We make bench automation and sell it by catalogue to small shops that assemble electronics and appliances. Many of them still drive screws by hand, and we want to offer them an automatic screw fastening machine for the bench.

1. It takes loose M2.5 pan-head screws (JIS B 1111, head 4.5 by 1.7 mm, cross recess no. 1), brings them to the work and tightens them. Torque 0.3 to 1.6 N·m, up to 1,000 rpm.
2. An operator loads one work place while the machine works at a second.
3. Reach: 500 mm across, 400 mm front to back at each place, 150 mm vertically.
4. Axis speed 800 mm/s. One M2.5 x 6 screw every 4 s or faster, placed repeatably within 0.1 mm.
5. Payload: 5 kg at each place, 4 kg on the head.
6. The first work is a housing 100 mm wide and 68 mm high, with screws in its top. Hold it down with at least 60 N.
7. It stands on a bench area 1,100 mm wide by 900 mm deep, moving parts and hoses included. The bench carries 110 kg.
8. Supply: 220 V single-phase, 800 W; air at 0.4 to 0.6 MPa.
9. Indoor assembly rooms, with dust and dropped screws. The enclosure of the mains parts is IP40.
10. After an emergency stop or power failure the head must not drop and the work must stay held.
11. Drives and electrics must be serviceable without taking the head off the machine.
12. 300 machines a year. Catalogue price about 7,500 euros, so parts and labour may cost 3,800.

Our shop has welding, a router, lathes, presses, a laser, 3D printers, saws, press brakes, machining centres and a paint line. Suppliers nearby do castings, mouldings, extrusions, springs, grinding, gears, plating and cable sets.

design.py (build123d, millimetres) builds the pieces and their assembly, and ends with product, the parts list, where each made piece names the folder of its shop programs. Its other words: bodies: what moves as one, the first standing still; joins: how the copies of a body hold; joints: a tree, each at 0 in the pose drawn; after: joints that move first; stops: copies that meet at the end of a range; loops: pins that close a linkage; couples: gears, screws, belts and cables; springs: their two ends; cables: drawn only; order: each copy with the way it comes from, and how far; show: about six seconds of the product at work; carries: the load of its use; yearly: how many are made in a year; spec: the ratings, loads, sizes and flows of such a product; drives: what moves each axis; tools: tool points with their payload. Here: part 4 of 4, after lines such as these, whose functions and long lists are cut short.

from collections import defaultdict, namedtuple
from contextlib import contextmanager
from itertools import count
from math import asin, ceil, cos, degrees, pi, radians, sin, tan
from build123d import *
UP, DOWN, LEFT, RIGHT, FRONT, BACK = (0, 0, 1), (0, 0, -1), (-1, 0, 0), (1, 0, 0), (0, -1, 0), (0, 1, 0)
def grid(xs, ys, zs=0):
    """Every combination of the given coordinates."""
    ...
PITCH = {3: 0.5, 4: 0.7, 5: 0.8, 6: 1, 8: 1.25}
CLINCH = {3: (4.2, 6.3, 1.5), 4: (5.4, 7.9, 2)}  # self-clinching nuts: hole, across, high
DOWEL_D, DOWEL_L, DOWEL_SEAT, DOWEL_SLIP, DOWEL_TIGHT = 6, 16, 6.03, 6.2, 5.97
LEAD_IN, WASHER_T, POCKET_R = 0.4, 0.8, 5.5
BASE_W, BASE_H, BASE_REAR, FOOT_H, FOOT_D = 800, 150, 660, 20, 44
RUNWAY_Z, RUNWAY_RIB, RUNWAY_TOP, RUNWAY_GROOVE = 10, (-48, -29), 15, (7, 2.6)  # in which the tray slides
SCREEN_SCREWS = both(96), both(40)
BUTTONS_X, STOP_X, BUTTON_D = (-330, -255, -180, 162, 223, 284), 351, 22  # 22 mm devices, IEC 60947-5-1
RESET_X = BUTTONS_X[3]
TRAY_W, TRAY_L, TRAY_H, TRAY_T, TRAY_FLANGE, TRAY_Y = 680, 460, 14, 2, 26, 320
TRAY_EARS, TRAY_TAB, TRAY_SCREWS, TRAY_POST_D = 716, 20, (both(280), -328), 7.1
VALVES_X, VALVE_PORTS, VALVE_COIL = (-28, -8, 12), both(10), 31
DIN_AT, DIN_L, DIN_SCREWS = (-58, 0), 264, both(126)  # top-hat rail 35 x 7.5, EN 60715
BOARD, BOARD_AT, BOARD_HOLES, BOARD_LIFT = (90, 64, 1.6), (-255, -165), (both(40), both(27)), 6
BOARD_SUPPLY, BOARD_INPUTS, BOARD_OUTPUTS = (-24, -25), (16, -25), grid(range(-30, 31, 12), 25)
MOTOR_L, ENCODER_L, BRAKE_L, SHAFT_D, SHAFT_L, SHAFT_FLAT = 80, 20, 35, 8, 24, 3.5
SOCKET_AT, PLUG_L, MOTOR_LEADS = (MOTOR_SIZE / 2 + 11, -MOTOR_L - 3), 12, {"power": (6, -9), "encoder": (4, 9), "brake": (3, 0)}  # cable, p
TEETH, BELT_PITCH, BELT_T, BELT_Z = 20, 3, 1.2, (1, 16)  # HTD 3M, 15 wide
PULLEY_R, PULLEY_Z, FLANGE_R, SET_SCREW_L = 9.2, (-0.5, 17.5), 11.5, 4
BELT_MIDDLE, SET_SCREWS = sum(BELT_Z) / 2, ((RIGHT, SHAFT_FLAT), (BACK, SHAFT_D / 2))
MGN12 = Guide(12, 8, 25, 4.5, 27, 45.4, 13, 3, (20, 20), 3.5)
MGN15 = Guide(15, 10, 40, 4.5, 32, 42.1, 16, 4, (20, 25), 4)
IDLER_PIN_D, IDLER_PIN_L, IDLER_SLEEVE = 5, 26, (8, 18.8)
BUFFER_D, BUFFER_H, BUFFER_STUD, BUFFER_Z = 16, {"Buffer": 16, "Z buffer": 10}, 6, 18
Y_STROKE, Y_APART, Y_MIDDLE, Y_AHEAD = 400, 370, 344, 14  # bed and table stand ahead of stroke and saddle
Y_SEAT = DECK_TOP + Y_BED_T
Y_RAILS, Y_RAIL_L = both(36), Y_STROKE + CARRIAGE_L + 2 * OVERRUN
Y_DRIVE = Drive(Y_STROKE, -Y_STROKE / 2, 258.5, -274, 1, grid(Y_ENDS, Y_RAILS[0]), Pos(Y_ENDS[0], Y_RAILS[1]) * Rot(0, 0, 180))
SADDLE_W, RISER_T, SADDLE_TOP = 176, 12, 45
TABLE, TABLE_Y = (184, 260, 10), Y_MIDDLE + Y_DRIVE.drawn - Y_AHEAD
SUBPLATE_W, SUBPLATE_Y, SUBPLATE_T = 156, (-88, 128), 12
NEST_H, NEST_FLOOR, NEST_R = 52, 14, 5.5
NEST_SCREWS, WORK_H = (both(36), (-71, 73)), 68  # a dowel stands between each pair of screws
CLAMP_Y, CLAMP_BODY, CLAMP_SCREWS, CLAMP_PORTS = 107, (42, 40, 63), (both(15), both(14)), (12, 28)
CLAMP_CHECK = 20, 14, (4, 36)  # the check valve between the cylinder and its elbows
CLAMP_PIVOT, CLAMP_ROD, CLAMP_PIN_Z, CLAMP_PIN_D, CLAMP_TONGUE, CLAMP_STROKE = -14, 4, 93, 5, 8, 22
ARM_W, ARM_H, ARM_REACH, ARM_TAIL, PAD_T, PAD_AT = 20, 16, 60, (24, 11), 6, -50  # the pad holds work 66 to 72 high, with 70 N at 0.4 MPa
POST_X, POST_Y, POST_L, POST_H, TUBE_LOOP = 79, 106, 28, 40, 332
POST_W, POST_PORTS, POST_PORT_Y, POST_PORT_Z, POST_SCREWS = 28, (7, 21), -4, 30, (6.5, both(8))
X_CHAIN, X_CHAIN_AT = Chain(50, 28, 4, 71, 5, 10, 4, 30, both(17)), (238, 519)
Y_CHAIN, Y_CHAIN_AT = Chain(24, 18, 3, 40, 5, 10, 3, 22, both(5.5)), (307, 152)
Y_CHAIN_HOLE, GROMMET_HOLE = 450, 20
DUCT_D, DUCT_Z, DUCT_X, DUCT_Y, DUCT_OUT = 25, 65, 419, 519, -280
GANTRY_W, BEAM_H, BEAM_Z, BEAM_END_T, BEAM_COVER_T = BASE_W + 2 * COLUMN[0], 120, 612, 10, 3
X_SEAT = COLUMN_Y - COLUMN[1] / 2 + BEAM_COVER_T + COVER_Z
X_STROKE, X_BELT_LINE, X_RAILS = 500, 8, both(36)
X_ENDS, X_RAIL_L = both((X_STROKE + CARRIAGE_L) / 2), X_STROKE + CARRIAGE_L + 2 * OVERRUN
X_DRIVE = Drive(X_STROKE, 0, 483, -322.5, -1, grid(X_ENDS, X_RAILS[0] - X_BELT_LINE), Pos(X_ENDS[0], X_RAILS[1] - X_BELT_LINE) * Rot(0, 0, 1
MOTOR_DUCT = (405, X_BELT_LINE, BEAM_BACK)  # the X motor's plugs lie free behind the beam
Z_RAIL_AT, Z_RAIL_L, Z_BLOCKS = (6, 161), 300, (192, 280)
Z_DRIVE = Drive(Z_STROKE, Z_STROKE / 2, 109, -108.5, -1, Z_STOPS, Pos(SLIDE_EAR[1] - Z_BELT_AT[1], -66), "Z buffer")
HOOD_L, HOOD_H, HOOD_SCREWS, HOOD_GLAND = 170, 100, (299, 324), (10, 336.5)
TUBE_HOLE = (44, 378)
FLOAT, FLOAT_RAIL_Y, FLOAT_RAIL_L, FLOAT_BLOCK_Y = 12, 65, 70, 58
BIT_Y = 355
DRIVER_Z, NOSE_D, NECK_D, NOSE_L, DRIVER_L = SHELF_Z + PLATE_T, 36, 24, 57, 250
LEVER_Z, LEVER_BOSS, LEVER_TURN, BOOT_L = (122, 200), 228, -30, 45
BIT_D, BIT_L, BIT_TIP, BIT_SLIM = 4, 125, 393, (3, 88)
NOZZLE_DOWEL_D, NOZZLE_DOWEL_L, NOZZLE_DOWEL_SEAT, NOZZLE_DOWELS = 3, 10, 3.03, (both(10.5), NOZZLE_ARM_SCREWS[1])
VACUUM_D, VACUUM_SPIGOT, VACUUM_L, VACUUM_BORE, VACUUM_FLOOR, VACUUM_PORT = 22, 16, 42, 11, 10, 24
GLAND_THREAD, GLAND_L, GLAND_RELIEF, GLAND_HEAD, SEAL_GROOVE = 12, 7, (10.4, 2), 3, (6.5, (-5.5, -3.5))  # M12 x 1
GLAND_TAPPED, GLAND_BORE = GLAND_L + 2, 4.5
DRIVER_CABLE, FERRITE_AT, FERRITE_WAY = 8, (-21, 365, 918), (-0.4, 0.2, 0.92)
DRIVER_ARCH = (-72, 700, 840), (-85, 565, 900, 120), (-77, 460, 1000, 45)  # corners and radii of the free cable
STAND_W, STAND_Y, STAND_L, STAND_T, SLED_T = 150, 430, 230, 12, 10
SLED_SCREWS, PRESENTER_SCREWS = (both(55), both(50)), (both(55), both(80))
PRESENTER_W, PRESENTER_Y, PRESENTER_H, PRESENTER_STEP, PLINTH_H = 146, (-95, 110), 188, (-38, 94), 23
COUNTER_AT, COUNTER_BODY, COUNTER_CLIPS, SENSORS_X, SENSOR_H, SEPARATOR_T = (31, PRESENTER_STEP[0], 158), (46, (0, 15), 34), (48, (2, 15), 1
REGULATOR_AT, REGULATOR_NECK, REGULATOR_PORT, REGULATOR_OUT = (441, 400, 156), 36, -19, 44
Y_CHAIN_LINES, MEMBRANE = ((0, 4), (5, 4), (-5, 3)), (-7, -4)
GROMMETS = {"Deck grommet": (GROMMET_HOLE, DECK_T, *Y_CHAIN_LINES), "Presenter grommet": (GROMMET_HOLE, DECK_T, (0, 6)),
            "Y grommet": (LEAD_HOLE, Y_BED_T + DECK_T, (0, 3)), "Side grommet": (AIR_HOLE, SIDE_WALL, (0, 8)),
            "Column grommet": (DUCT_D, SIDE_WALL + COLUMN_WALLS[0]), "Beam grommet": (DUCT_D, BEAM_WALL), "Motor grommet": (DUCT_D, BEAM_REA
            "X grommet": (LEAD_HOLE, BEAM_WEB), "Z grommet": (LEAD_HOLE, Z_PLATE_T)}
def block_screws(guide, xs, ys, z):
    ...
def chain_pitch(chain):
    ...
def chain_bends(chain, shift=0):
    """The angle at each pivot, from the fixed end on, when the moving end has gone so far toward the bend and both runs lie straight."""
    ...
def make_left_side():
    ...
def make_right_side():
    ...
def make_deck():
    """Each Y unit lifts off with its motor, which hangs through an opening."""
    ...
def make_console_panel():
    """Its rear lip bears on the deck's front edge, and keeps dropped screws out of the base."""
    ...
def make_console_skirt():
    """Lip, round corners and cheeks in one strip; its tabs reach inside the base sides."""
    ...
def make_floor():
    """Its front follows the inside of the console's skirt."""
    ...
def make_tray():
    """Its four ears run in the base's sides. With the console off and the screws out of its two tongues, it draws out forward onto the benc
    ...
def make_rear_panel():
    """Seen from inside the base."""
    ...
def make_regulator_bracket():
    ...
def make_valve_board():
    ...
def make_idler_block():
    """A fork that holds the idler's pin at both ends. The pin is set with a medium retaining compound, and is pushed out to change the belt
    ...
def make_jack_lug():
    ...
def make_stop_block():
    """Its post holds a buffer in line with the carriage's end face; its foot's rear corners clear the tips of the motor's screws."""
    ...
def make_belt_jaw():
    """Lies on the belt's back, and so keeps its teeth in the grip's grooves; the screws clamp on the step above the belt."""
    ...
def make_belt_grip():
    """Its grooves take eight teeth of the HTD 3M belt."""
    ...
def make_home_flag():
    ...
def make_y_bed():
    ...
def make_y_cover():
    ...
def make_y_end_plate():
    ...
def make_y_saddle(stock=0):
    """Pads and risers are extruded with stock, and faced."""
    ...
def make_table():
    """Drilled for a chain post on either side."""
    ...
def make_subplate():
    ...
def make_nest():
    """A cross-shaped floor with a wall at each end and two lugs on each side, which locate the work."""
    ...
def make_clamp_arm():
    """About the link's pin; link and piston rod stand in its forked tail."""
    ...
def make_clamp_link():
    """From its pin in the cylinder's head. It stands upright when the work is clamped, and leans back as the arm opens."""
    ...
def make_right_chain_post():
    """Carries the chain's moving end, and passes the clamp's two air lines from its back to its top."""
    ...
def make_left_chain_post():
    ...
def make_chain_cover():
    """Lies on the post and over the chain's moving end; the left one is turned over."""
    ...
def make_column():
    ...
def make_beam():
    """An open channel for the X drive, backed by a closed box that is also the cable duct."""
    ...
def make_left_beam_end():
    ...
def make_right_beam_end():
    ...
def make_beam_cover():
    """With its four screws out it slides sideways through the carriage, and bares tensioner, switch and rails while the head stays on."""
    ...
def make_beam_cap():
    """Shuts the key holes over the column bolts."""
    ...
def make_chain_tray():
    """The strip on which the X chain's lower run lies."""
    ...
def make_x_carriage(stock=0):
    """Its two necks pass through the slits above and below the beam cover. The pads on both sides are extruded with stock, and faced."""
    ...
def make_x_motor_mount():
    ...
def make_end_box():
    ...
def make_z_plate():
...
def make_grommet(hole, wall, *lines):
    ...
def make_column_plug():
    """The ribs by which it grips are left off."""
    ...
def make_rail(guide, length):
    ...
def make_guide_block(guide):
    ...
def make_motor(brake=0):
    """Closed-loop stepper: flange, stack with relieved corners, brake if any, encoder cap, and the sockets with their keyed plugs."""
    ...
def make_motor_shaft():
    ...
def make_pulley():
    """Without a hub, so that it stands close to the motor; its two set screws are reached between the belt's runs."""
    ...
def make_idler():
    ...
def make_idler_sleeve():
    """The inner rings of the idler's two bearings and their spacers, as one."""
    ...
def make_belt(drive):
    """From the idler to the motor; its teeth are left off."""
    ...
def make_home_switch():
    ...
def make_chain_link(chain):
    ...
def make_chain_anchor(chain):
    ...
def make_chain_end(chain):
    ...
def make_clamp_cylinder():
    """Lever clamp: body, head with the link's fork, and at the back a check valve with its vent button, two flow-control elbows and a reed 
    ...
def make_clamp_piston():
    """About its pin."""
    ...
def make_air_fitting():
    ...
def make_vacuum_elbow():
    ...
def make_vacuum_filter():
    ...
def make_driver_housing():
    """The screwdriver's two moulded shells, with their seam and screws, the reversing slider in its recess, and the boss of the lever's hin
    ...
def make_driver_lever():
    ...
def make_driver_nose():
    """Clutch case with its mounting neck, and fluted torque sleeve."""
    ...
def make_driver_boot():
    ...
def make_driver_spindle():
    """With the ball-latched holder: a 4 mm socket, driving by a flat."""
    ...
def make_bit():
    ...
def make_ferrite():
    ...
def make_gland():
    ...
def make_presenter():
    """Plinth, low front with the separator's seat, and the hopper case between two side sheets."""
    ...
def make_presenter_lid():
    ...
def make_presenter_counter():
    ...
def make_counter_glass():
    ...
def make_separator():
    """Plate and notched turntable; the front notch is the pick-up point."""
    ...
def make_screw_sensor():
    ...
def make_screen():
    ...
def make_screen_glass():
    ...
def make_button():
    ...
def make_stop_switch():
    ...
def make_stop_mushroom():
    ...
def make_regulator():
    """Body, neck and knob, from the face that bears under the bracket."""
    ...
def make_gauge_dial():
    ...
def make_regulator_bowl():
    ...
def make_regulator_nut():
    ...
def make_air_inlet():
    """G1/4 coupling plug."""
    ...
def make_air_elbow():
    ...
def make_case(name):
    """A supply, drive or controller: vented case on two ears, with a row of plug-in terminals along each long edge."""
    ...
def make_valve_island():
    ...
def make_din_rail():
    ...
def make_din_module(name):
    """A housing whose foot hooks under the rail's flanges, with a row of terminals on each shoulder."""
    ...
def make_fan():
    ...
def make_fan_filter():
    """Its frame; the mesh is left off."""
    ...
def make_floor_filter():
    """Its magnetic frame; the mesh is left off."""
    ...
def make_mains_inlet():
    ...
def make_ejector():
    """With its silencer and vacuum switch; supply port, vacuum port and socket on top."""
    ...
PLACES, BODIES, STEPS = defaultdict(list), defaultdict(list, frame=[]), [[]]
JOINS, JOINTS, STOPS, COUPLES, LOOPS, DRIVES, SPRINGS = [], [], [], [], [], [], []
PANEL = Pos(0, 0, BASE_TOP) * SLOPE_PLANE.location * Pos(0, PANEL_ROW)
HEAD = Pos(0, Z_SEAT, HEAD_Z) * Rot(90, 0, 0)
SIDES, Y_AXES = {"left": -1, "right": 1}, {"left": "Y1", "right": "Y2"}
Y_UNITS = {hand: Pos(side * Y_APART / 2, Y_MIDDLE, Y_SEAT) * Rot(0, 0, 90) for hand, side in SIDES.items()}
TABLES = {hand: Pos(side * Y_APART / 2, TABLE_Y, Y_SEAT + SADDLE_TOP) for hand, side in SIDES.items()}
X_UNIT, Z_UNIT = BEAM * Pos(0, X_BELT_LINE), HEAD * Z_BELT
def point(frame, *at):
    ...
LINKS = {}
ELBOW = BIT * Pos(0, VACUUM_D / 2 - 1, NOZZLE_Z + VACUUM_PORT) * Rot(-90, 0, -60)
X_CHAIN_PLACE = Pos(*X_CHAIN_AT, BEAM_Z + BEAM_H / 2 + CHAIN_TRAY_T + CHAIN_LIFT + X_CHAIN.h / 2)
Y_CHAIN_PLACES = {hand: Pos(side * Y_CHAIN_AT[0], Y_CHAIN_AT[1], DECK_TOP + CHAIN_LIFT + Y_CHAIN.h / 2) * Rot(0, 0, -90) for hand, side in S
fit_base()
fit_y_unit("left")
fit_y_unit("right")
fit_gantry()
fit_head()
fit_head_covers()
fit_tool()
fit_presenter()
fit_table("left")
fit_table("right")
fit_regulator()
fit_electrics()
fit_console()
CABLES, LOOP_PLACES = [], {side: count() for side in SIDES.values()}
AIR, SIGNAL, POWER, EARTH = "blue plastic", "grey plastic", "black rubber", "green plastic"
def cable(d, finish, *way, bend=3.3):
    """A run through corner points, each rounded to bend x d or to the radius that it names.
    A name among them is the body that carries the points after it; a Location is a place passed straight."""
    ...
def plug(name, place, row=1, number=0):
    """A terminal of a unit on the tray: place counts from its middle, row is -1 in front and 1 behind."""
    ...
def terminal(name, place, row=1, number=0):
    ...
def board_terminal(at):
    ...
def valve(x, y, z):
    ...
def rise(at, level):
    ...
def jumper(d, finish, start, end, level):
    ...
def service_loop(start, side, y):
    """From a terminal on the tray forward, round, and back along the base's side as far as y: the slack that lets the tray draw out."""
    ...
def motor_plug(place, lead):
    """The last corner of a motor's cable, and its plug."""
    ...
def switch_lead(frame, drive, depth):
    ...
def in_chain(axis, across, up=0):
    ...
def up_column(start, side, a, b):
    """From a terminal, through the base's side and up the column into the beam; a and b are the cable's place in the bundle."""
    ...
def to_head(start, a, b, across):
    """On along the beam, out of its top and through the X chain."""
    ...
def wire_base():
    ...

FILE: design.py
def wire_console():
    devices = [(x, 34, terminal("Safety relay", 1, -1) if x == RESET_X else plug("Controller", k - 4 + 2 * (k > 2), -1)) for k, x in enumerate(BUTTONS_X)]
    devices += [(-20, 30, plug("Controller", 0, -1)), (30, 30, terminal("Terminal strip", 5, -1)), (STOP_X, 40, terminal("Safety relay", 2, -1))]
    for k, (x, depth, end) in enumerate(devices):
        cable(3, SIGNAL, point(PANEL, x, 0, -depth), point(PANEL, x, 0, -depth - 20), (x, 70, 110 + k), *rise(end, 110 + k)[::-1])


def wire_table(hand, number):
    side, axis, table = SIDES[hand], Y_AXES[hand], f"{hand} table"
    for lead, place in (("power", 1), ("encoder", -1)):
        corner, end = motor_plug(PLACES["Motor"][number], lead)
        cable(MOTOR_LEADS[lead][0], POWER, *service_loop(plug("Stepper drive", place, 1, number + 1), side, corner[1]), corner, end)
    home = switch_lead(Y_UNITS[hand], Y_DRIVE, 35)
    cable(3, SIGNAL, *service_loop(plug("Controller", 5 * number - 1, -1), side, 0)[:-2], *home)
    post, clamp = TABLES[hand] * Pos(side * POST_X, POST_Y, TABLE[2]), PLACES["Clamp cylinder"][number]
    low = Y_CHAIN_PLACES[hand].position.Z

    def to_table(start, across):
        x = side * (Y_CHAIN_AT[0] + across)
        return [*service_loop(start, side, Y_CHAIN_HOLE - 50), (x, Y_CHAIN_HOLE, 135 + across), (x, Y_CHAIN_HOLE, low), *in_chain(axis, side * across), table]

    for port, outlet, height, (across, d), loop in zip(POST_PORTS, VALVE_PORTS, CLAMP_PORTS[::-1], Y_CHAIN_LINES, (0, 10)):
        turn, inlet = (point(post, side * port, POST_L / 2 + y, POST_PORT_Z) for y in (50 - loop, 20))
        cable(d, POWER, *to_table(valve(VALVES_X[number], outlet, 32), across), (side * (Y_CHAIN_AT[0] + across), turn[1], low + 2 * Y_CHAIN.r), turn, inlet)
        top, end = point(post, side * port, POST_PORT_Y, POST_H + 20), point(clamp, side * 5, CLAMP_BODY[1] / 2 + CLAMP_CHECK[1] + 9, height)
        over = top[0] - side * (14 + loop)
        cable(d, POWER, table, *rise(top, TUBE_LOOP), (over, end[1], TUBE_LOOP), (over, end[1], end[2]), end, bend=4.3)
    reed, (across, d) = point(clamp, 14.5, CLAMP_BODY[1] / 2 + 4, 16.5), Y_CHAIN_LINES[-1]
    cable(d, POWER, *to_table(plug("Controller", 2 + number), across), (side * (Y_CHAIN_AT[0] + across), reed[1] + 48, reed[2]), (reed[0], reed[1] + 48, reed[2]), reed)


def wire_gantry():
    jumper(4, AIR, valve(VALVES_X[2], VALVE_PORTS[1], 32), plug("Ejector", 1, 0), 114)
    for lead, place, a in (("power", 0, 3), ("encoder", -2, -3)):
        corner, end = motor_plug(PLACES["Motor"][2], lead)
        run, level = up_column(plug("Stepper drive", place, 1, 3), 1, a, -4)[:-1], (corner[2] + BEAM_Z + X_BELT_LINE) / 2
        cable(MOTOR_LEADS[lead][0], POWER, *run, (*run[-1][:2], level), (MOTOR_DUCT[0] - 5, corner[1], level), end)
    cable(3, SIGNAL, *up_column(plug("Controller", -3), -1, 0, -9), *switch_lead(X_UNIT, X_DRIVE, DUCT_Y - X_SEAT))
    high, middle = X_CHAIN_PLACE.position.Z + 2 * X_CHAIN.r, X_CHAIN_AT[1]
    for lead, start, a, b, across in (("power", plug("Stepper drive", 2, 1), -1, 7, -7), ("brake", board_terminal(BOARD_OUTPUTS[0]), -1, 0, 0), ("encoder", plug("Stepper drive", 0, 1), 5, 6, 7)):
        corner, end = motor_plug(PLACES["Brake motor"][0], lead)
        cable(MOTOR_LEADS[lead][0], POWER, *to_head(start, a, b, across), (10, middle + across, high), (10, middle + across, corner[2]), corner, end)
    home = switch_lead(Z_UNIT, Z_DRIVE, 45)
    cable(3, POWER, *to_head(plug("Controller", 5, -1), -7, -4, -12), (home[0][0], middle - 12, high), *home)
    hole, inlet = point(HEAD, *TUBE_HOLE, 0), point(PLACES["Vacuum filter"][0], 0, 9, 7)
    cable(6, POWER, *to_head(plug("Ejector", 0, 0), -7.5, 2, -17), (14, middle - 17, high), (14, middle - 28, hole[2]), (hole[0], middle - 48, hole[2]),
          (hole[0], hole[1] - 34, hole[2]), (hole[0], hole[1] - 34, 630), (0, hole[1] - 34, 630), "slide", (0, hole[1] - 44, 810), (inlet[0] + 8, hole[1] - 46, 810),
          (inlet[0] + 8, hole[1] - 46, 600), "tool", (inlet[0] + 8, inlet[1], 570), (inlet[0] + 8, inlet[1], 540), (inlet[0], inlet[1], 524), inlet)
    cable(4, "clear", "tool", point(ELBOW, 9, 0, 4), point(ELBOW, 32, 0, 4), point(PLACES["Vacuum filter"][0], -7, -5, 9))
    gland, boot = point(HEAD, *HOOD_GLAND, -HOOD_L), DRIVER_Z + DRIVER_L + BOOT_L
    above, below = (Vector(FERRITE_AT) + Vector(FERRITE_WAY) * reach for reach in (100, -50))
    cable(8, POWER, *to_head(plug("Tool supply", 0), 5.5, -2.5, 15), (gland[0], middle + 15, high), (gland[0], DRIVER_ARCH[0][1], high),
          *DRIVER_ARCH, (*above, 45), "tool", PLACES["Ferrite"][0] * Rot(0, 90, 0), (*below, 110), (0, BIT_Y, boot))


wire_base()
wire_console()
wire_table("left", 0)
wire_table("right", 1)
wire_gantry()


def copies(name, piece):
    return [place * piece for place in PLACES[name]]


if __name__ == "__main__":
    assembly = Compound(children=[
        *copies("Deck", make_deck()),  # Deck
        *copies("Left side", make_left_side()),  # Left side
        *copies("Right side", make_right_side()),  # Right side
        *copies("Deck grommet", make_grommet(*GROMMETS["Deck grommet"])),  # Deck grommet
        *copies("Presenter grommet", make_grommet(*GROMMETS["Presenter grommet"])),  # Presenter grommet
        *copies("Side grommet", make_grommet(*GROMMETS["Side grommet"])),  # Side grommet
        *copies("Toothed washer", make_ring(8, 4.3, WASHER_T)),  # Toothed washer
        *copies("Y bed", make_y_bed()),  # Y bed
        *copies("Y grommet", make_grommet(*GROMMETS["Y grommet"])),  # Y grommet
        *copies("Y rail", make_rail(MGN12, Y_RAIL_L)),  # Y rail
        *copies("Y block", make_guide_block(MGN12)),  # Y block
        *copies("Motor", make_motor()),  # Motor
        *copies("Motor shaft", make_motor_shaft()),  # Motor shaft
        *copies("Pulley", make_pulley()),  # Pulley
        *copies("Idler block", make_idler_block()),  # Idler block
        *copies("Idler", make_idler()),  # Idler
        *copies("Idler sleeve", make_idler_sleeve()),  # Idler sleeve
        *copies("Idler pin", make_pin(IDLER_PIN_D, IDLER_PIN_L)),  # Idler pin
        *copies("Y belt", make_belt(Y_DRIVE)),  # Y belt
        *copies("Jack lug", make_jack_lug()),  # Jack lug
        *copies("Belt jaw", make_belt_jaw()),  # Belt jaw
        *copies("Belt grip", make_belt_grip()),  # Belt grip
        *copies("Home switch", make_home_switch()),  # Home switch
        *copies("Stop block", make_stop_block()),  # Stop block
        *copies("Buffer", make_rubber_mount(BUFFER_D, BUFFER_H["Buffer"], 4, BUFFER_STUD)),  # Buffer
        *copies("Z buffer", make_rubber_mount(BUFFER_D, BUFFER_H["Z buffer"], 4, BUFFER_STUD)),  # Z buffer
        *copies("Y saddle", make_y_saddle()),  # Y saddle
        *copies("Home flag", make_home_flag()),  # Home flag
        *copies("Y end plate", make_y_end_plate()),  # Y end plate
        *copies("Y cover", make_y_cover()),  # Y cover
        *copies("Column", make_column()),  # Column
        *copies("Dowel", make_pin(DOWEL_D, DOWEL_L)),  # Dowel
        *copies("Column plug", make_column_plug()),  # Column plug
        *copies("Column grommet", make_grommet(*GROMMETS["Column grommet"])),  # Column grommet
        *copies("Beam", make_beam()),  # Beam
        *copies("Beam grommet", make_grommet(*GROMMETS["Beam grommet"])),  # Beam grommet
        *copies("X grommet", make_grommet(*GROMMETS["X grommet"])),  # X grommet
        *copies("Motor grommet", make_grommet(*GROMMETS["Motor grommet"])),  # Motor grommet
        *copies("X rail", make_rail(MGN12, X_RAIL_L)),  # X rail
        *copies("X block", make_guide_block(MGN12)),  # X block
        *copies("Right beam end", make_right_beam_end()),  # Right beam end
        *copies("X motor mount", make_x_motor_mount()),  # X motor mount
        *copies("X belt", make_belt(X_DRIVE)),  # X belt
        *copies("X carriage", make_x_carriage()),  # X carriage
        *copies("Left beam end", make_left_beam_end()),  # Left beam end
        *copies("Beam cover", make_beam_cover()),  # Beam cover
        *copies("End box", make_end_box()),  # End box
        *copies("Beam cap", make_beam_cap()),  # Beam cap
        *copies("Chain tray", make_chain_tray()),  # Chain tray
        *copies("Z plate", make_z_plate()),  # Z plate
        *copies("Z grommet", make_grommet(*GROMMETS["Z grommet"])),  # Z grommet
        *copies("Z rail", make_rail(MGN15, Z_RAIL_L)),  # Z rail
        *copies("Z block", make_guide_block(MGN15)),  # Z block
        *copies("Brake motor", make_motor(BRAKE_L)),  # Brake motor
        *copies("Brake motor shaft", make_motor_shaft()),  # Brake motor shaft
        *copies("Z belt", make_belt(Z_DRIVE)),  # Z belt
        *copies("Z slide", make_z_slide()),  # Z slide
        *copies("Spring bar", make_spring_bar()),  # Spring bar
        *copies("Float rail", make_rail(MGN12, FLOAT_RAIL_L)),  # Float rail
        *copies("Float block", make_guide_block(MGN12)),  # Float block
        *copies("Float plate", make_float_plate()),  # Float plate
        *copies("Float spring", make_float_spring()),  # Float spring
        *copies("Float sleeve", make_float_sleeve()),  # Float sleeve
        *copies("Washer M4", make_ring(9, 4.3, WASHER_T)),  # Washer M4
        *copies("X chain bracket", make_x_chain_bracket()),  # X chain bracket
        *copies("X chain anchor", make_chain_anchor(X_CHAIN)),  # X chain anchor
        *copies("X chain link", make_chain_link(X_CHAIN)),  # X chain link
        *copies("X chain end", make_chain_end(X_CHAIN)),  # X chain end
        *copies("Z cover", make_z_cover()),  # Z cover
        *copies("Motor hood", make_motor_hood()),  # Motor hood
        *copies("Cable gland", make_gland()),  # Cable gland
        *copies("Gland nut", make_nut(16, 20, 4)),  # Gland nut
        *copies("Nozzle arm", make_nozzle_arm()),  # Nozzle arm
        *copies("Nozzle dowel", make_pin(NOZZLE_DOWEL_D, NOZZLE_DOWEL_L)),  # Nozzle dowel
        *copies("Vacuum body", make_vacuum_body()),  # Vacuum body
        *copies("Nozzle tip", make_nozzle_tip()),  # Nozzle tip
        *copies("Tip collar", make_tip_collar()),  # Tip collar
        *copies("Tip spring", make_tip_spring()),  # Tip spring
        *copies("Bit seal", make_o_ring()),  # Bit seal
        *copies("Seal gland", make_seal_gland()),  # Seal gland
        *copies("Vacuum elbow", make_vacuum_elbow()),  # Vacuum elbow
        *copies("Driver shelf", make_driver_shelf()),  # Driver shelf
        *copies("Tool plate", make_tool_plate()),  # Tool plate
        *copies("Driver cradle", make_driver_cradle()),  # Driver cradle
        *copies("Vacuum filter", make_vacuum_filter()),  # Vacuum filter
        *copies("Driver nose", make_driver_nose()),  # Driver nose
        *copies("Driver housing", make_driver_housing()),  # Driver housing
        *copies("Driver lever", make_driver_lever()),  # Driver lever
        *copies("Driver boot", make_driver_boot()),  # Driver boot
        *copies("Driver spindle", make_driver_spindle()),  # Driver spindle
        *copies("Bit", make_bit()),  # Bit
        *copies("Driver cap", make_driver_cap()),  # Driver cap
        *copies("Ferrite", make_ferrite()),  # Ferrite
        *copies("Stand plate", make_stand_plate()),  # Stand plate
        *copies("Stand post", make_stand_post()),  # Stand post
        *copies("Presenter", make_presenter()),  # Presenter
        *copies("Presenter lid", make_presenter_lid()),  # Presenter lid
        *copies("Presenter counter", make_presenter_counter()),  # Presenter counter
        *copies("Counter glass", make_counter_glass()),  # Counter glass
        *copies("Separator", make_separator()),  # Separator
        *copies("Screw sensor", make_screw_sensor()),  # Screw sensor
        *copies("Presenter sled", make_presenter_sled()),  # Presenter sled
        *copies("Table", make_table()),  # Table
        *copies("Left chain post", make_left_chain_post()),  # Left chain post
        *copies("Air fitting", make_air_fitting()),  # Air fitting
        *copies("Subplate", make_subplate()),  # Subplate
        *copies("Nest", make_nest()),  # Nest
        *copies("Clamp cylinder", make_clamp_cylinder()),  # Clamp cylinder
        *copies("Clamp piston", make_clamp_piston()),  # Clamp piston
        *copies("Clamp link", make_clamp_link()),  # Clamp link
        *copies("Clamp arm", make_clamp_arm()),  # Clamp arm
        *copies("Clamp pad", make_rubber_mount(ARM_W, PAD_T, 4, 6)),  # Clamp pad
        *copies("Clamp pin", make_clamp_pin()),  # Clamp pin
        *copies("E-clip", make_e_clip()),  # E-clip
        *copies("Y chain anchor", make_chain_anchor(Y_CHAIN)),  # Y chain anchor
        *copies("Y chain link", make_chain_link(Y_CHAIN)),  # Y chain link
        *copies("Y chain end", make_chain_end(Y_CHAIN)),  # Y chain end
        *copies("Chain cover", make_chain_cover()),  # Chain cover
        *copies("Right chain post", make_right_chain_post()),  # Right chain post
        *copies("Regulator", make_regulator()),  # Regulator
        *copies("Regulator bowl", make_regulator_bowl()),  # Regulator bowl
        *copies("Gauge dial", make_gauge_dial()),  # Gauge dial
        *copies("Air inlet", make_air_inlet()),  # Air inlet
        *copies("Air elbow", make_air_elbow()),  # Air elbow
        *copies("Regulator bracket", make_regulator_bracket()),  # Regulator bracket
        *copies("Regulator nut", make_regulator_nut()),  # Regulator nut
        *copies("Console skirt", make_console_skirt()),  # Console skirt
        *copies("Clinch nut M4", make_clinch_nut(4)),  # Clinch nut M4
        *copies("Console panel", make_console_panel()),  # Console panel
        *copies("Earth stud", make_pin(4, 12)),  # Earth stud
        *copies("Nut M4", make_nut(4, 7, 3.2)),  # Nut M4
        *copies("Screen", make_screen()),  # Screen
        *copies("Screen glass", make_screen_glass()),  # Screen glass
        *copies("Button", make_button()),  # Button
        *copies("Stop switch", make_stop_switch()),  # Stop switch
        *copies("Stop mushroom", make_stop_mushroom()),  # Stop mushroom
        *copies("Panel nut", make_nut(BUTTON_D, 27, 3)),  # Panel nut
        *copies("Tray", make_tray()),  # Tray
        *copies("Standoff", make_ring(4.2, 3, BOARD_LIFT + TRAY_T)),  # Standoff
        *copies("Valve board", make_valve_board()),  # Valve board
        *copies("Motor supply", make_case("Motor supply")),  # Motor supply
        *copies("Logic supply", make_case("Logic supply")),  # Logic supply
        *copies("Tool supply", make_case("Tool supply")),  # Tool supply
        *copies("Controller", make_case("Controller")),  # Controller
        *copies("Stepper drive", make_case("Stepper drive")),  # Stepper drive
        *copies("Valve island", make_valve_island()),  # Valve island
        *copies("Ejector", make_ejector()),  # Ejector
        *copies("DIN rail", make_din_rail()),  # DIN rail
        *copies("Safety relay", make_din_module("Safety relay")),  # Safety relay
        *copies("Contactor", make_din_module("Contactor")),  # Contactor
        *copies("Terminal strip", make_din_module("Terminal strip")),  # Terminal strip
        *copies("Fuse block", make_din_module("Fuse block")),  # Fuse block
        *copies("Floor", make_floor()),  # Floor
        *copies("Tray post", make_ring(TRAY_POST_D, 4, RUNWAY_Z)),  # Tray post
        *copies("Floor filter", make_floor_filter()),  # Floor filter
        *copies("Foot", make_rubber_mount(FOOT_D, FOOT_H, 8, 14)),  # Foot
        *copies("Rear panel", make_rear_panel()),  # Rear panel
        *copies("Clinch nut M3", make_clinch_nut(3)),  # Clinch nut M3
        *copies("Fan", make_fan()),  # Fan
        *copies("Fan filter", make_fan_filter()),  # Fan filter
        *copies("Lock nut", make_lock_nut()),  # Lock nut
        *copies("Mains inlet", make_mains_inlet()),  # Mains inlet
        *copies("Button screw M3x6", make_screw("Button", 3, 6)),  # Button screw M3x6
        *copies("Button screw M3x8", make_screw("Button", 3, 8)),  # Button screw M3x8
        *copies("Button screw M3x10", make_screw("Button", 3, 10)),  # Button screw M3x10
        *copies("Button screw M3x12", make_screw("Button", 3, 12)),  # Button screw M3x12
        *copies("Button screw M3x20", make_screw("Button", 3, 20)),  # Button screw M3x20
        *copies("Button screw M4x8", make_screw("Button", 4, 8)),  # Button screw M4x8
        *copies("Button screw M4x10", make_screw("Button", 4, 10)),  # Button screw M4x10
        *copies("Button screw M4x14", make_screw("Button", 4, 14)),  # Button screw M4x14
        *copies("Button screw M4x25", make_screw("Button", 4, 25)),  # Button screw M4x25
        *copies("Button screw M4x35", make_screw("Button", 4, 35)),  # Button screw M4x35
        *copies("Button screw M5x30", make_screw("Button", 5, 30)),  # Button screw M5x30
        *copies("Cap screw M3x8", make_screw("Cap", 3, 8)),  # Cap screw M3x8
        *copies("Cap screw M3x10", make_screw("Cap", 3, 10)),  # Cap screw M3x10
        *copies("Cap screw M3x12", make_screw("Cap", 3, 12)),  # Cap screw M3x12
        *copies("Cap screw M4x12", make_screw("Cap", 4, 12)),  # Cap screw M4x12
        *copies("Cap screw M4x16", make_screw("Cap", 4, 16)),  # Cap screw M4x16
        *copies("Cap screw M4x20", make_screw("Cap", 4, 20)),  # Cap screw M4x20
        *copies("Cap screw M4x55", make_screw("Cap", 4, 55)),  # Cap screw M4x55
        *copies("Cap screw M5x12", make_screw("Cap", 5, 12)),  # Cap screw M5x12
        *copies("Cap screw M5x16", make_screw("Cap", 5, 16)),  # Cap screw M5x16
        *copies("Cap screw M5x20", make_screw("Cap", 5, 20)),  # Cap screw M5x20
        *copies("Cap screw M8x25", make_screw("Cap", 8, 25)),  # Cap screw M8x25
        *copies("Set screw M4x4", make_screw("Set", 4, SET_SCREW_L)),  # Set screw M4x4
    ])


# ================================================================ product

def made(material, finish, *names, **more):
    return {name: {"folder": name.lower().replace(" ", "_"), "material": material, "finish": finish, **more} for name in names}


def bought(name, what, finish, grams, **more):
    return {name: {"bought": what, "finish": finish, "grams": grams, **more}}


def unit(what, *parts):
    """The parts of one bought unit: (name, finish, grams), and their threads if any."""
    return {name: {"bought": what, "finish": finish, "grams": grams, **({"threads": more[0]} if more else {})} for name, finish, grams, *more in parts}


def threads(points, way, d, length, male=False, pitch=None):
    return [{"male": male, "d": d, "pitch": pitch or PITCH[d], "from": list(p), "to": list(Vector(p) + Vector(way) * length)} for p in points]


def stud(d, length, pitch=None):
    return threads(grid(0, 0), DOWN, d, length, True, pitch)


def guide_unit(name, guide, length):
    size, rail_grams, block_grams = ("MGN12H", 0.65, 54) if guide is MGN12 else ("MGN15C", 1.06, 59)
    return unit(f"linear guide {size}, rail {length} long", (f"{name} rail", "steel", round(rail_grams * length)),
                (f"{name} block", "steel", block_grams, threads(block_screws(guide, 0, 0, guide.block_h), DOWN, 3, guide.thread)))


def with_chains(pose):
    turns = {}
    for axis in (name for name in pose if name in CHAINS):
        chain, way = CHAINS[axis]
        links = list(zip(LINKS[axis], chain_bends(chain, way * pose[axis]), chain_bends(chain)))
        turns.update({body: round(bent - drawn, 3) for (body, _), bent, drawn in links[1:-1]})
    return {**pose, **turns}


def show(cycle):
    now, steps = defaultdict(float), []
    for seconds, goal in cycle:
        parts = max([ceil(3 * abs(goal[axis] - now[axis]) / chain_pitch(CHAINS[axis][0])) for axis in goal if axis in CHAINS], default=1)
        for k in range(1, parts + 1):
            pose = {name: now[name] + (value - now[name]) * (1 - cos(pi * k / parts)) / 2 for name, value in goal.items()}
            steps.append({"move": with_chains(pose), "seconds": seconds / parts, "steady": parts > 1})
        now.update(goal)
    return steps


PROFILE, PLATE, STEEL = "aluminium 6063-T6", "aluminium 6061-T6", "steel DC01"
ANODISED, GREY, IVORY, BLACK = "anodised aluminium", "#d3d7de paint", "#e2e1d9 paint", "black plastic"
STANDARDS = {"Cap": "ISO4762", "Button": "ISO7380", "Set": "ISO4026"}
STEPPER = "closed-loop stepper motor NEMA 23, 2 N m, 48 V 4 A, 1000-line encoder, radial load 90 N at 21 mm"
CHAINS = {"X": (X_CHAIN, 1), "Y1": (Y_CHAIN, -1), "Y2": (Y_CHAIN, -1)}
OVER_TABLE = {"X": -Y_APART / 2}  # over the presenter, Z goes down only to the pick-up point
NEST_Z = TABLE[2] + SUBPLATE_T + NEST_FLOOR
TO_WORK = Y_SEAT + SADDLE_TOP + NEST_Z + WORK_H - BIT_TIP - FLOAT / 2  # the bit stands on the work's top, with half of the float taken up
TO_PICK, TO_SCREW, OPEN = -58.5, Y_APART / 2 + 35, -CLAMP_STROKE
CYCLE = [  # seconds, and where the axes go
    (0.9, {"Y1": 216, "Z": TO_PICK, "spindle": 360, "right clamp": OPEN}),  # the left table runs in while the head picks a screw
    (0.3, {"Z": 0}),
    (0.6, {"X": -TO_SCREW}),
    (0.6, {"Z": TO_WORK, "spindle": 2160, "right clamp": 0}),  # and drives it
    (0.3, {"Z": 0}),
    (0.7, {"X": 0, "Y1": 0, "Y2": 216}),  # the tables change places
    (0.4, {"Z": TO_PICK, "spindle": 2520, "left clamp": OPEN}),
    (0.3, {"Z": 0}),
    (0.6, {"X": TO_SCREW}),
    (0.6, {"Z": TO_WORK, "spindle": 4320}),
    (0.3, {"Z": 0, "left clamp": 0}),
    (0.7, {"X": 0, "Y2": 0}),
]

product = {
    "name": "Twin-table screw fastening robot",
    "yearly": 300,
    "pieces": {
        **made(PROFILE, ANODISED, "Left side", "Right side", "Column", "Beam", "Y bed", "Y cover", "Y saddle", "X carriage"),
        **made(PROFILE, "black paint", "X motor mount"),
        **made(PLATE, ANODISED, "Deck", "Y end plate", "Left beam end", "Right beam end", "Idler block", "Jack lug", "Stop block", "Belt jaw", "Belt grip", "Z plate", "Z slide", "Spring bar",
               "Float plate", "Tool plate", "Driver shelf", "Nozzle arm", "Clamp arm", "Left chain post", "Right chain post", "Stand plate", "Presenter sled"),
        **made(PLATE, ANODISED, "Vacuum body", threads=threads(grid(0, 0, VACUUM_L), DOWN, GLAND_THREAD, GLAND_TAPPED, pitch=1)),
        **made(PLATE, "black paint", "Driver cradle", "Driver cap"),
        **made("aluminium 5052-H32", ANODISED, "Beam cover", "Beam cap", "Chain tray"),
        **made(STEEL, GREY, "Console panel", "Console skirt", "Rear panel"),
        **made(STEEL, IVORY, "Z cover", "Motor hood", "End box"),
        **made(STEEL, "zinc steel", "Home flag"),
        **made("galvanised steel DX51D", "zinc steel", "Floor", "Tray"),
        **made("structural steel S355", "zinc steel", "X chain bracket"),
        **made("structural steel S355", "black paint", "Regulator bracket"),
        **made("structural steel S355", "blackened steel", "Clamp link"),
        **made("phenolic laminate", "#ea7410 plastic", "Table", "Subplate"),
        **made("acetal (POM)", "#efe6b4 plastic", "Nest"),
        **made("stainless steel 303", "stainless steel", "Stand post", "Tip collar"),
        **made("brass C360", "brass", "Seal gland", threads=threads(grid(0, 0, -GLAND_RELIEF[1]), DOWN, GLAND_THREAD, GLAND_L - GLAND_RELIEF[1], True, 1)),
        **made("spring steel", "steel", "Float spring"),
        **made("stainless steel 304", "stainless steel", "Tip spring", "Float sleeve", "Nozzle tip", "Chain cover"),
        **made("FR4", "green plastic", "Valve board"),

        **guide_unit("X", MGN12, X_RAIL_L), **guide_unit("Y", MGN12, Y_RAIL_L), **guide_unit("Z", MGN15, Z_RAIL_L), **guide_unit("Float", MGN12, FLOAT_RAIL_L),
        **unit(STEPPER, ("Motor", "black paint", 1150), ("Motor shaft", "steel", 40)),
        **unit(f"{STEPPER}, power-off brake 2 N m, 24 V 5 W", ("Brake motor", "black paint", 1550), ("Brake motor shaft", "steel", 40)),
        **bought("Pulley", "timing pulley HTD 3M, 20 teeth, for 15 mm belt, bore 8, without hub", "aluminium", 11,
                 threads=[thread for way, tip in SET_SCREWS for thread in threads([Vector(0, 0, BELT_MIDDLE) + Vector(way) * PULLEY_R], -Vector(way), 4, PULLEY_R - tip)]),
        **unit("toothed idler pulley HTD 3M, 20 teeth, for 15 mm belt, on two ball bearings, bore 5", ("Idler", "aluminium", 12), ("Idler sleeve", "steel", 4)),
        **{f"{axis} belt": {"bought": f"timing belt HTD 3M, 15 wide, steel cord, {2 * (drive.motor - drive.idler) + TEETH * BELT_PITCH:g} long", "finish": "black rubber", "material": "TPU"}
           for axis, drive in zip("XYZ", (X_DRIVE, Y_DRIVE, Z_DRIVE))},
        **bought("Buffer", "polyurethane buffer 16 x 16 with stud M4, 90 Shore A", "black rubber", 6, threads=stud(4, BUFFER_STUD)),
        **bought("Z buffer", "polyurethane buffer 16 x 10 with stud M4, 90 Shore A", "black rubber", 4, threads=stud(4, BUFFER_STUD)),
        **bought("Foot", "rubber machine foot 44 x 20 with stud M8", "black rubber", 55, threads=stud(8, 14)),
        **bought("Clamp pad", "polyurethane pressure pad 20 x 6 with stud M4", "#b8323c plastic", 4, threads=stud(4, 6)),
        **{name: {"bought": f"snap-in {'membrane ' * bool(lines)}grommet, hole {hole}, wall {wall}" + "".join(f", cable {d}" for _, d in lines), "finish": "black rubber", "material": "rubber"}
           for name, (hole, wall, *lines) in GROMMETS.items()},
        **bought("Column plug", "end plug for a 44 x 100 profile", BLACK, 12),
        **bought("Clamp pin", "clevis pin 5 x 20 with groove for a clip", "steel", 4),
        **bought("Toothed washer", "toothed lock washer DIN 6797 for M4", "zinc steel", 0.2),
        **bought("Home switch", "slotted optical sensor, 5 mm gap, 24 V", BLACK, 4),
        **{f"{axis} chain {part}": {"bought": f"cable drag chain {chain.h} x {chain.w}, with end pieces", "finish": "#2b2c2e plastic", "material": "PA6-GF30"}
           for axis, chain in (("X", X_CHAIN), ("Y", Y_CHAIN)) for part in ("anchor", "link", "end")},
        **bought("Air fitting", "push-in fitting M5 for 4 mm tube", "nickel", 5, threads=stud(5, 4)),
        **bought("Vacuum elbow", "barbed elbow M5 for 4 mm tube", "nickel", 3, threads=stud(5, 3.5)),
        **bought("Vacuum filter", "vacuum filter for 6 and 4 mm tube, on a stud M5", "brass", 18, threads=stud(5, 7)),
        **bought("Bit", "screwdriver bit PH1, 4 mm shank, 125 long", "steel", 9),
        **bought("Ferrite", "clip-on ferrite for 8 mm cable", BLACK, 30),
        **bought("Gland nut", "lock nut M16 x 1.5", BLACK, 2, threads=threads(grid(0, 0), UP, 16, 4, pitch=1.5)),
        **bought("Button", "metal push button 22 mm, 24 V 2 A", "stainless steel", 28, threads=stud(BUTTON_D, 20, 1)),
        **bought("Panel nut", "panel nut M22 x 1", "nickel", 6, threads=threads(grid(0, 0), UP, BUTTON_D, 3, pitch=1)),
        **unit("emergency stop switch 22 mm, two NC contacts, 24 V 3 A", ("Stop switch", "#f59412 plastic", 45, stud(BUTTON_D, 16, 1)), ("Stop mushroom", "#e3141e plastic", 12)),
        **unit("touch screen 6.5 inch, 24 V 6 W", ("Screen", "#8f98a6 plastic", 450, threads(grid(*SCREEN_SCREWS), UP, 3, 5.5)), ("Screen glass", "#777e98 plastic", 50)),
        **unit("electric screwdriver, brushless motor 32 V 55 W, planetary gearbox and clutch 0.3 to 1.6 N m, 1000 rpm", ("Driver housing", "#5b9be0 plastic", 340),
               ("Driver nose", BLACK, 200), ("Driver lever", BLACK, 8), ("Driver boot", BLACK, 10), ("Driver spindle", "steel", 60)),
        **unit("pneumatic lever clamp cylinder, bore 25, stroke 22, with reed switch, pilot-operated check valve with vent button, and two meter-out flow-control elbows", ("Clamp cylinder", "#9a8562 paint", 300, threads(grid(*CLAMP_SCREWS), UP, 5, 12)), ("Clamp piston", "steel", 40)),
        **unit("turntable screw presenter with counter, 24 V 12 W",
               ("Presenter", "#e0dcdc paint", 2900, threads(grid(*PRESENTER_SCREWS), UP, 4, 9) + threads(grid(SENSORS_X, BIT_Y - STAND_Y, PRESENTER_STEP[1]), DOWN, 3, 9)),
               ("Presenter lid", "#8a8888 plastic", 45), ("Presenter counter", "#2f6294 plastic", 20), ("Counter glass", "#5d6663 plastic", 2),
               ("Separator", "stainless steel", 110), ("Screw sensor", "#4a6fc0 plastic", 3)),
        **unit("filter regulator G1/4 with gauge and fittings, 0.05 to 0.9 MPa", ("Regulator", BLACK, 260, threads(grid(0, 0), UP, REGULATOR_NECK, 14, True, 1.5)),
               ("Regulator bowl", "clear", 30), ("Gauge dial", "white plastic", 3), ("Air inlet", "nickel", 25), ("Air elbow", BLACK, 15)),
        **bought("Regulator nut", "ring nut M36 x 1.5", "#e01e32 plastic", 6, threads=threads(grid(0, 0), UP, REGULATOR_NECK, 11, pitch=1.5)),
        **bought("Motor supply", "power supply 220 V to 48 V 600 W, with mounting ears", "aluminium", 950),
        **bought("Logic supply", "power supply 220 V to 24 V 100 W, with mounting ears", "aluminium", 340),
        **bought("Tool supply", "screwdriver power supply 220 V to 32 V 80 W, with start input and torque signal", BLACK, 450),
        **bought("Controller", "four-axis motion controller 24 V 8 W, 16 inputs, 16 PNP outputs", "dark grey paint", 620),
        **bought("Stepper drive", "closed-loop stepper driver 48 V, 8 A peak", "black paint", 280),
        **bought("Valve island", "manifold with silencers, two detented double-solenoid 5/2 valves and one 3/2 solenoid valve, coils 24 V 2.5 W", "aluminium", 600),
        **bought("Ejector", "vacuum ejector with vacuum switch 24 V", "grey plastic", 90),
        **bought("DIN rail", f"top-hat rail 35 x 7.5, {DIN_L} long", "zinc steel", 90),
        **bought("Safety relay", "safety relay 24 V, two channels, monitored reset, two instant contacts and two delayed by 0.3 s, clip-on", "yellow plastic", 230),
        **bought("Contactor", "contactor, coil 24 V, three poles 20 A and a mirror contact, clip-on", "grey plastic", 260),
        **bought("Terminal strip", "ten multi-level terminal blocks with earth feet, 2.5 mm2, 20 A, clip-on", "grey plastic", 110),
        **bought("Fuse block", "eight two-level fuse terminal blocks with DC fuses 5 x 20, four of 5 A, two of 2 A, one of 1 A and one of 0.5 A, clip-on", "grey plastic", 150),
        **bought("Fan", "fan 80 x 25, 24 V 2 W", BLACK, 80),
        **bought("Fan filter", "dust filter 80 x 80, mesh 0.8", BLACK, 10),
        **bought("Floor filter", "dust filter 300 x 80, mesh 0.8, on a magnet strip", BLACK, 35),
        **bought("Mains inlet", "mains inlet IEC C14 with switch, fuse 8 A and filter, 250 V", BLACK, 95),
        "Idler pin": {"bought": "ISO2338 5x26"}, "Nozzle dowel": {"bought": "ISO2338 3x10"}, "E-clip": {"bought": "DIN6799 4"}, "Tray post": {"bought": "STANDOFF M4x10"},
        "Dowel": {"bought": "ISO2338 6x16"}, "Bit seal": {"bought": "ORING 4x1.5"}, "Cable gland": {"bought": "GLAND M16"},
        "Washer M4": {"bought": "ISO7089 M4"}, "Nut M4": {"bought": "ISO4032 M4"}, "Earth stud": {"bought": "STUD M4x12"}, "Standoff": {"bought": "STANDOFF M3x8"},
        "Lock nut": {"bought": "ISO10511 M4"}, **{f"Clinch nut M{d}": {"bought": f"CLINCH M{d}"} for d in CLINCH},
        **{name: {"bought": f"{STANDARDS[name.split()[0]]} {name.split()[2]}"} for name in PLACES if " screw M" in name},
    },
    "bodies": BODIES,
    "joins": JOINS,
    "joints": [{**j, "after": with_chains(OVER_TABLE)} if j["name"] == "Z" else j for j in JOINTS],
    "stops": STOPS,
    "loops": LOOPS,
    "couples": COUPLES,
    "springs": SPRINGS,
    "drives": DRIVES,
    "tools": [{"on": "Z slide-1", "at": [0, BIT_Y, BIT_TIP], "payload_kg": 4},  # the point is the bit's tip, which floats; the load is the slide's
              *({"on": f"Nest-{k}", "at": point(table, 0, 0, NEST_Z), "payload_kg": 5} for k, table in enumerate(TABLES.values(), 1))],
    # Supply rails; a cable of several cores is drawn to one of its terminals
    #   220 V, 4 A: mains inlet (switch, 8 A fuse, filter) - terminal strip - logic supply, and through both contactors in series motor supply and tool supply; 3 x 1 mm2.
    #   Earth, 1.5 mm2: inlet - the rear panel's stud; the strip's earth terminals - deck, both sides and console, and by their feet the rail, tray and floor.
    #   48 V, 12.5 A, never switched: motor supply - fuse block, 2 x 1.5 mm2 - a 5 A fuse for each stepper drive, 2 x 0.75 mm2, 3 A at peak.
    #   32 V, 2.5 A: tool supply - screwdriver.
    #   24 V, 4.2 A: logic supply - fuse block, 2 x 0.75 mm2. Fuse 2 A - terminal strip - controller and sensors 0.35 A, screen 0.25;
    #     fuse 2 A - safety relay and contactors 0.55, and through the relay valve board 0.55; fuse 1 A - presenter 0.5; fuse 0.5 A - fan 0.1, two leads.
    # Motors and encoders: Z, Y1, Y2 and X on stepper drives 1 to 4 (8 A peak), each by a 6 mm cable (4 x 0.75 mm2) and a 4 mm encoder cable, with keyed plugs;
    #   Y1 and Y2 under the deck, X up the right column and out of the beam's back, Z up the left column and through the X chain.
    #   Step, direction and alarm: a 4 mm cable each from the controller.
    # Z brake: valve board output 1, 3 mm cable through the X chain. The two coils of each clamp valve: outputs 2 to 5. Vacuum valve: output 6.
    # Screwdriver: tool supply, 8 mm cable through the X chain and the hood's gland; start and torque signal by a 4 mm cable to the controller.
    # Sensors, on controller inputs by 3 mm cables: four home switches (Z through the X chain), two clamp reed switches (through the Y chains), the vacuum switch, five buttons;
    #   the presenter's screw-ready signal comes by way of fuse block and terminal strip.
    # Emergency stop: two channels to the safety relay. One of its instant contacts tells the controller to brake the axes;
    #   the other cuts the valve board, so that the Z brake falls in while the motor still holds. After 0.3 s each delayed contact drops one contactor.
    #   The clamp valves are detented: at a stop, a mains failure or a reset no clamp moves, and the work stays clamped. If the air fails too, each clamp's check valve shuts its air in.
    # Reset: the fourth button, to the safety relay in series with both contactors' mirror contacts, so that a welded pole bars the restart.
    # Air: coupling, which vents the machine when it is pulled, but not a closed clamp, which has its own vent button - regulator - 8 mm tube - valve island - two 4 mm tubes to each clamp's flow controls and check valve; third valve - ejector - 6 mm tube - filter - nozzle.
    "cables": CABLES,
    "order": STEPS[0],
    "show": show(CYCLE),
    "carries": [{"on": ["Nest-1"], "newtons": 50}, {"on": ["Nest-2"], "newtons": 50}],
    "spec": {
        "grams": 85000,
        "volts": 220, "watts": 800,
        "ip": 40,  # of the base, which holds all mains parts; the sealant in its bend reliefs is left off
        "flows": [{"of": "air", "bar": 6, "in": point(post, side * x, POST_L / 2 + 6, POST_PORT_Z), "out": point(post, side * x, POST_PORT_Y, POST_H + 6), "bore": 2}
                  for hand, side in SIDES.items() for post in PLACES[f"{hand.title()} chain post"] for x in POST_PORTS],
    },
}
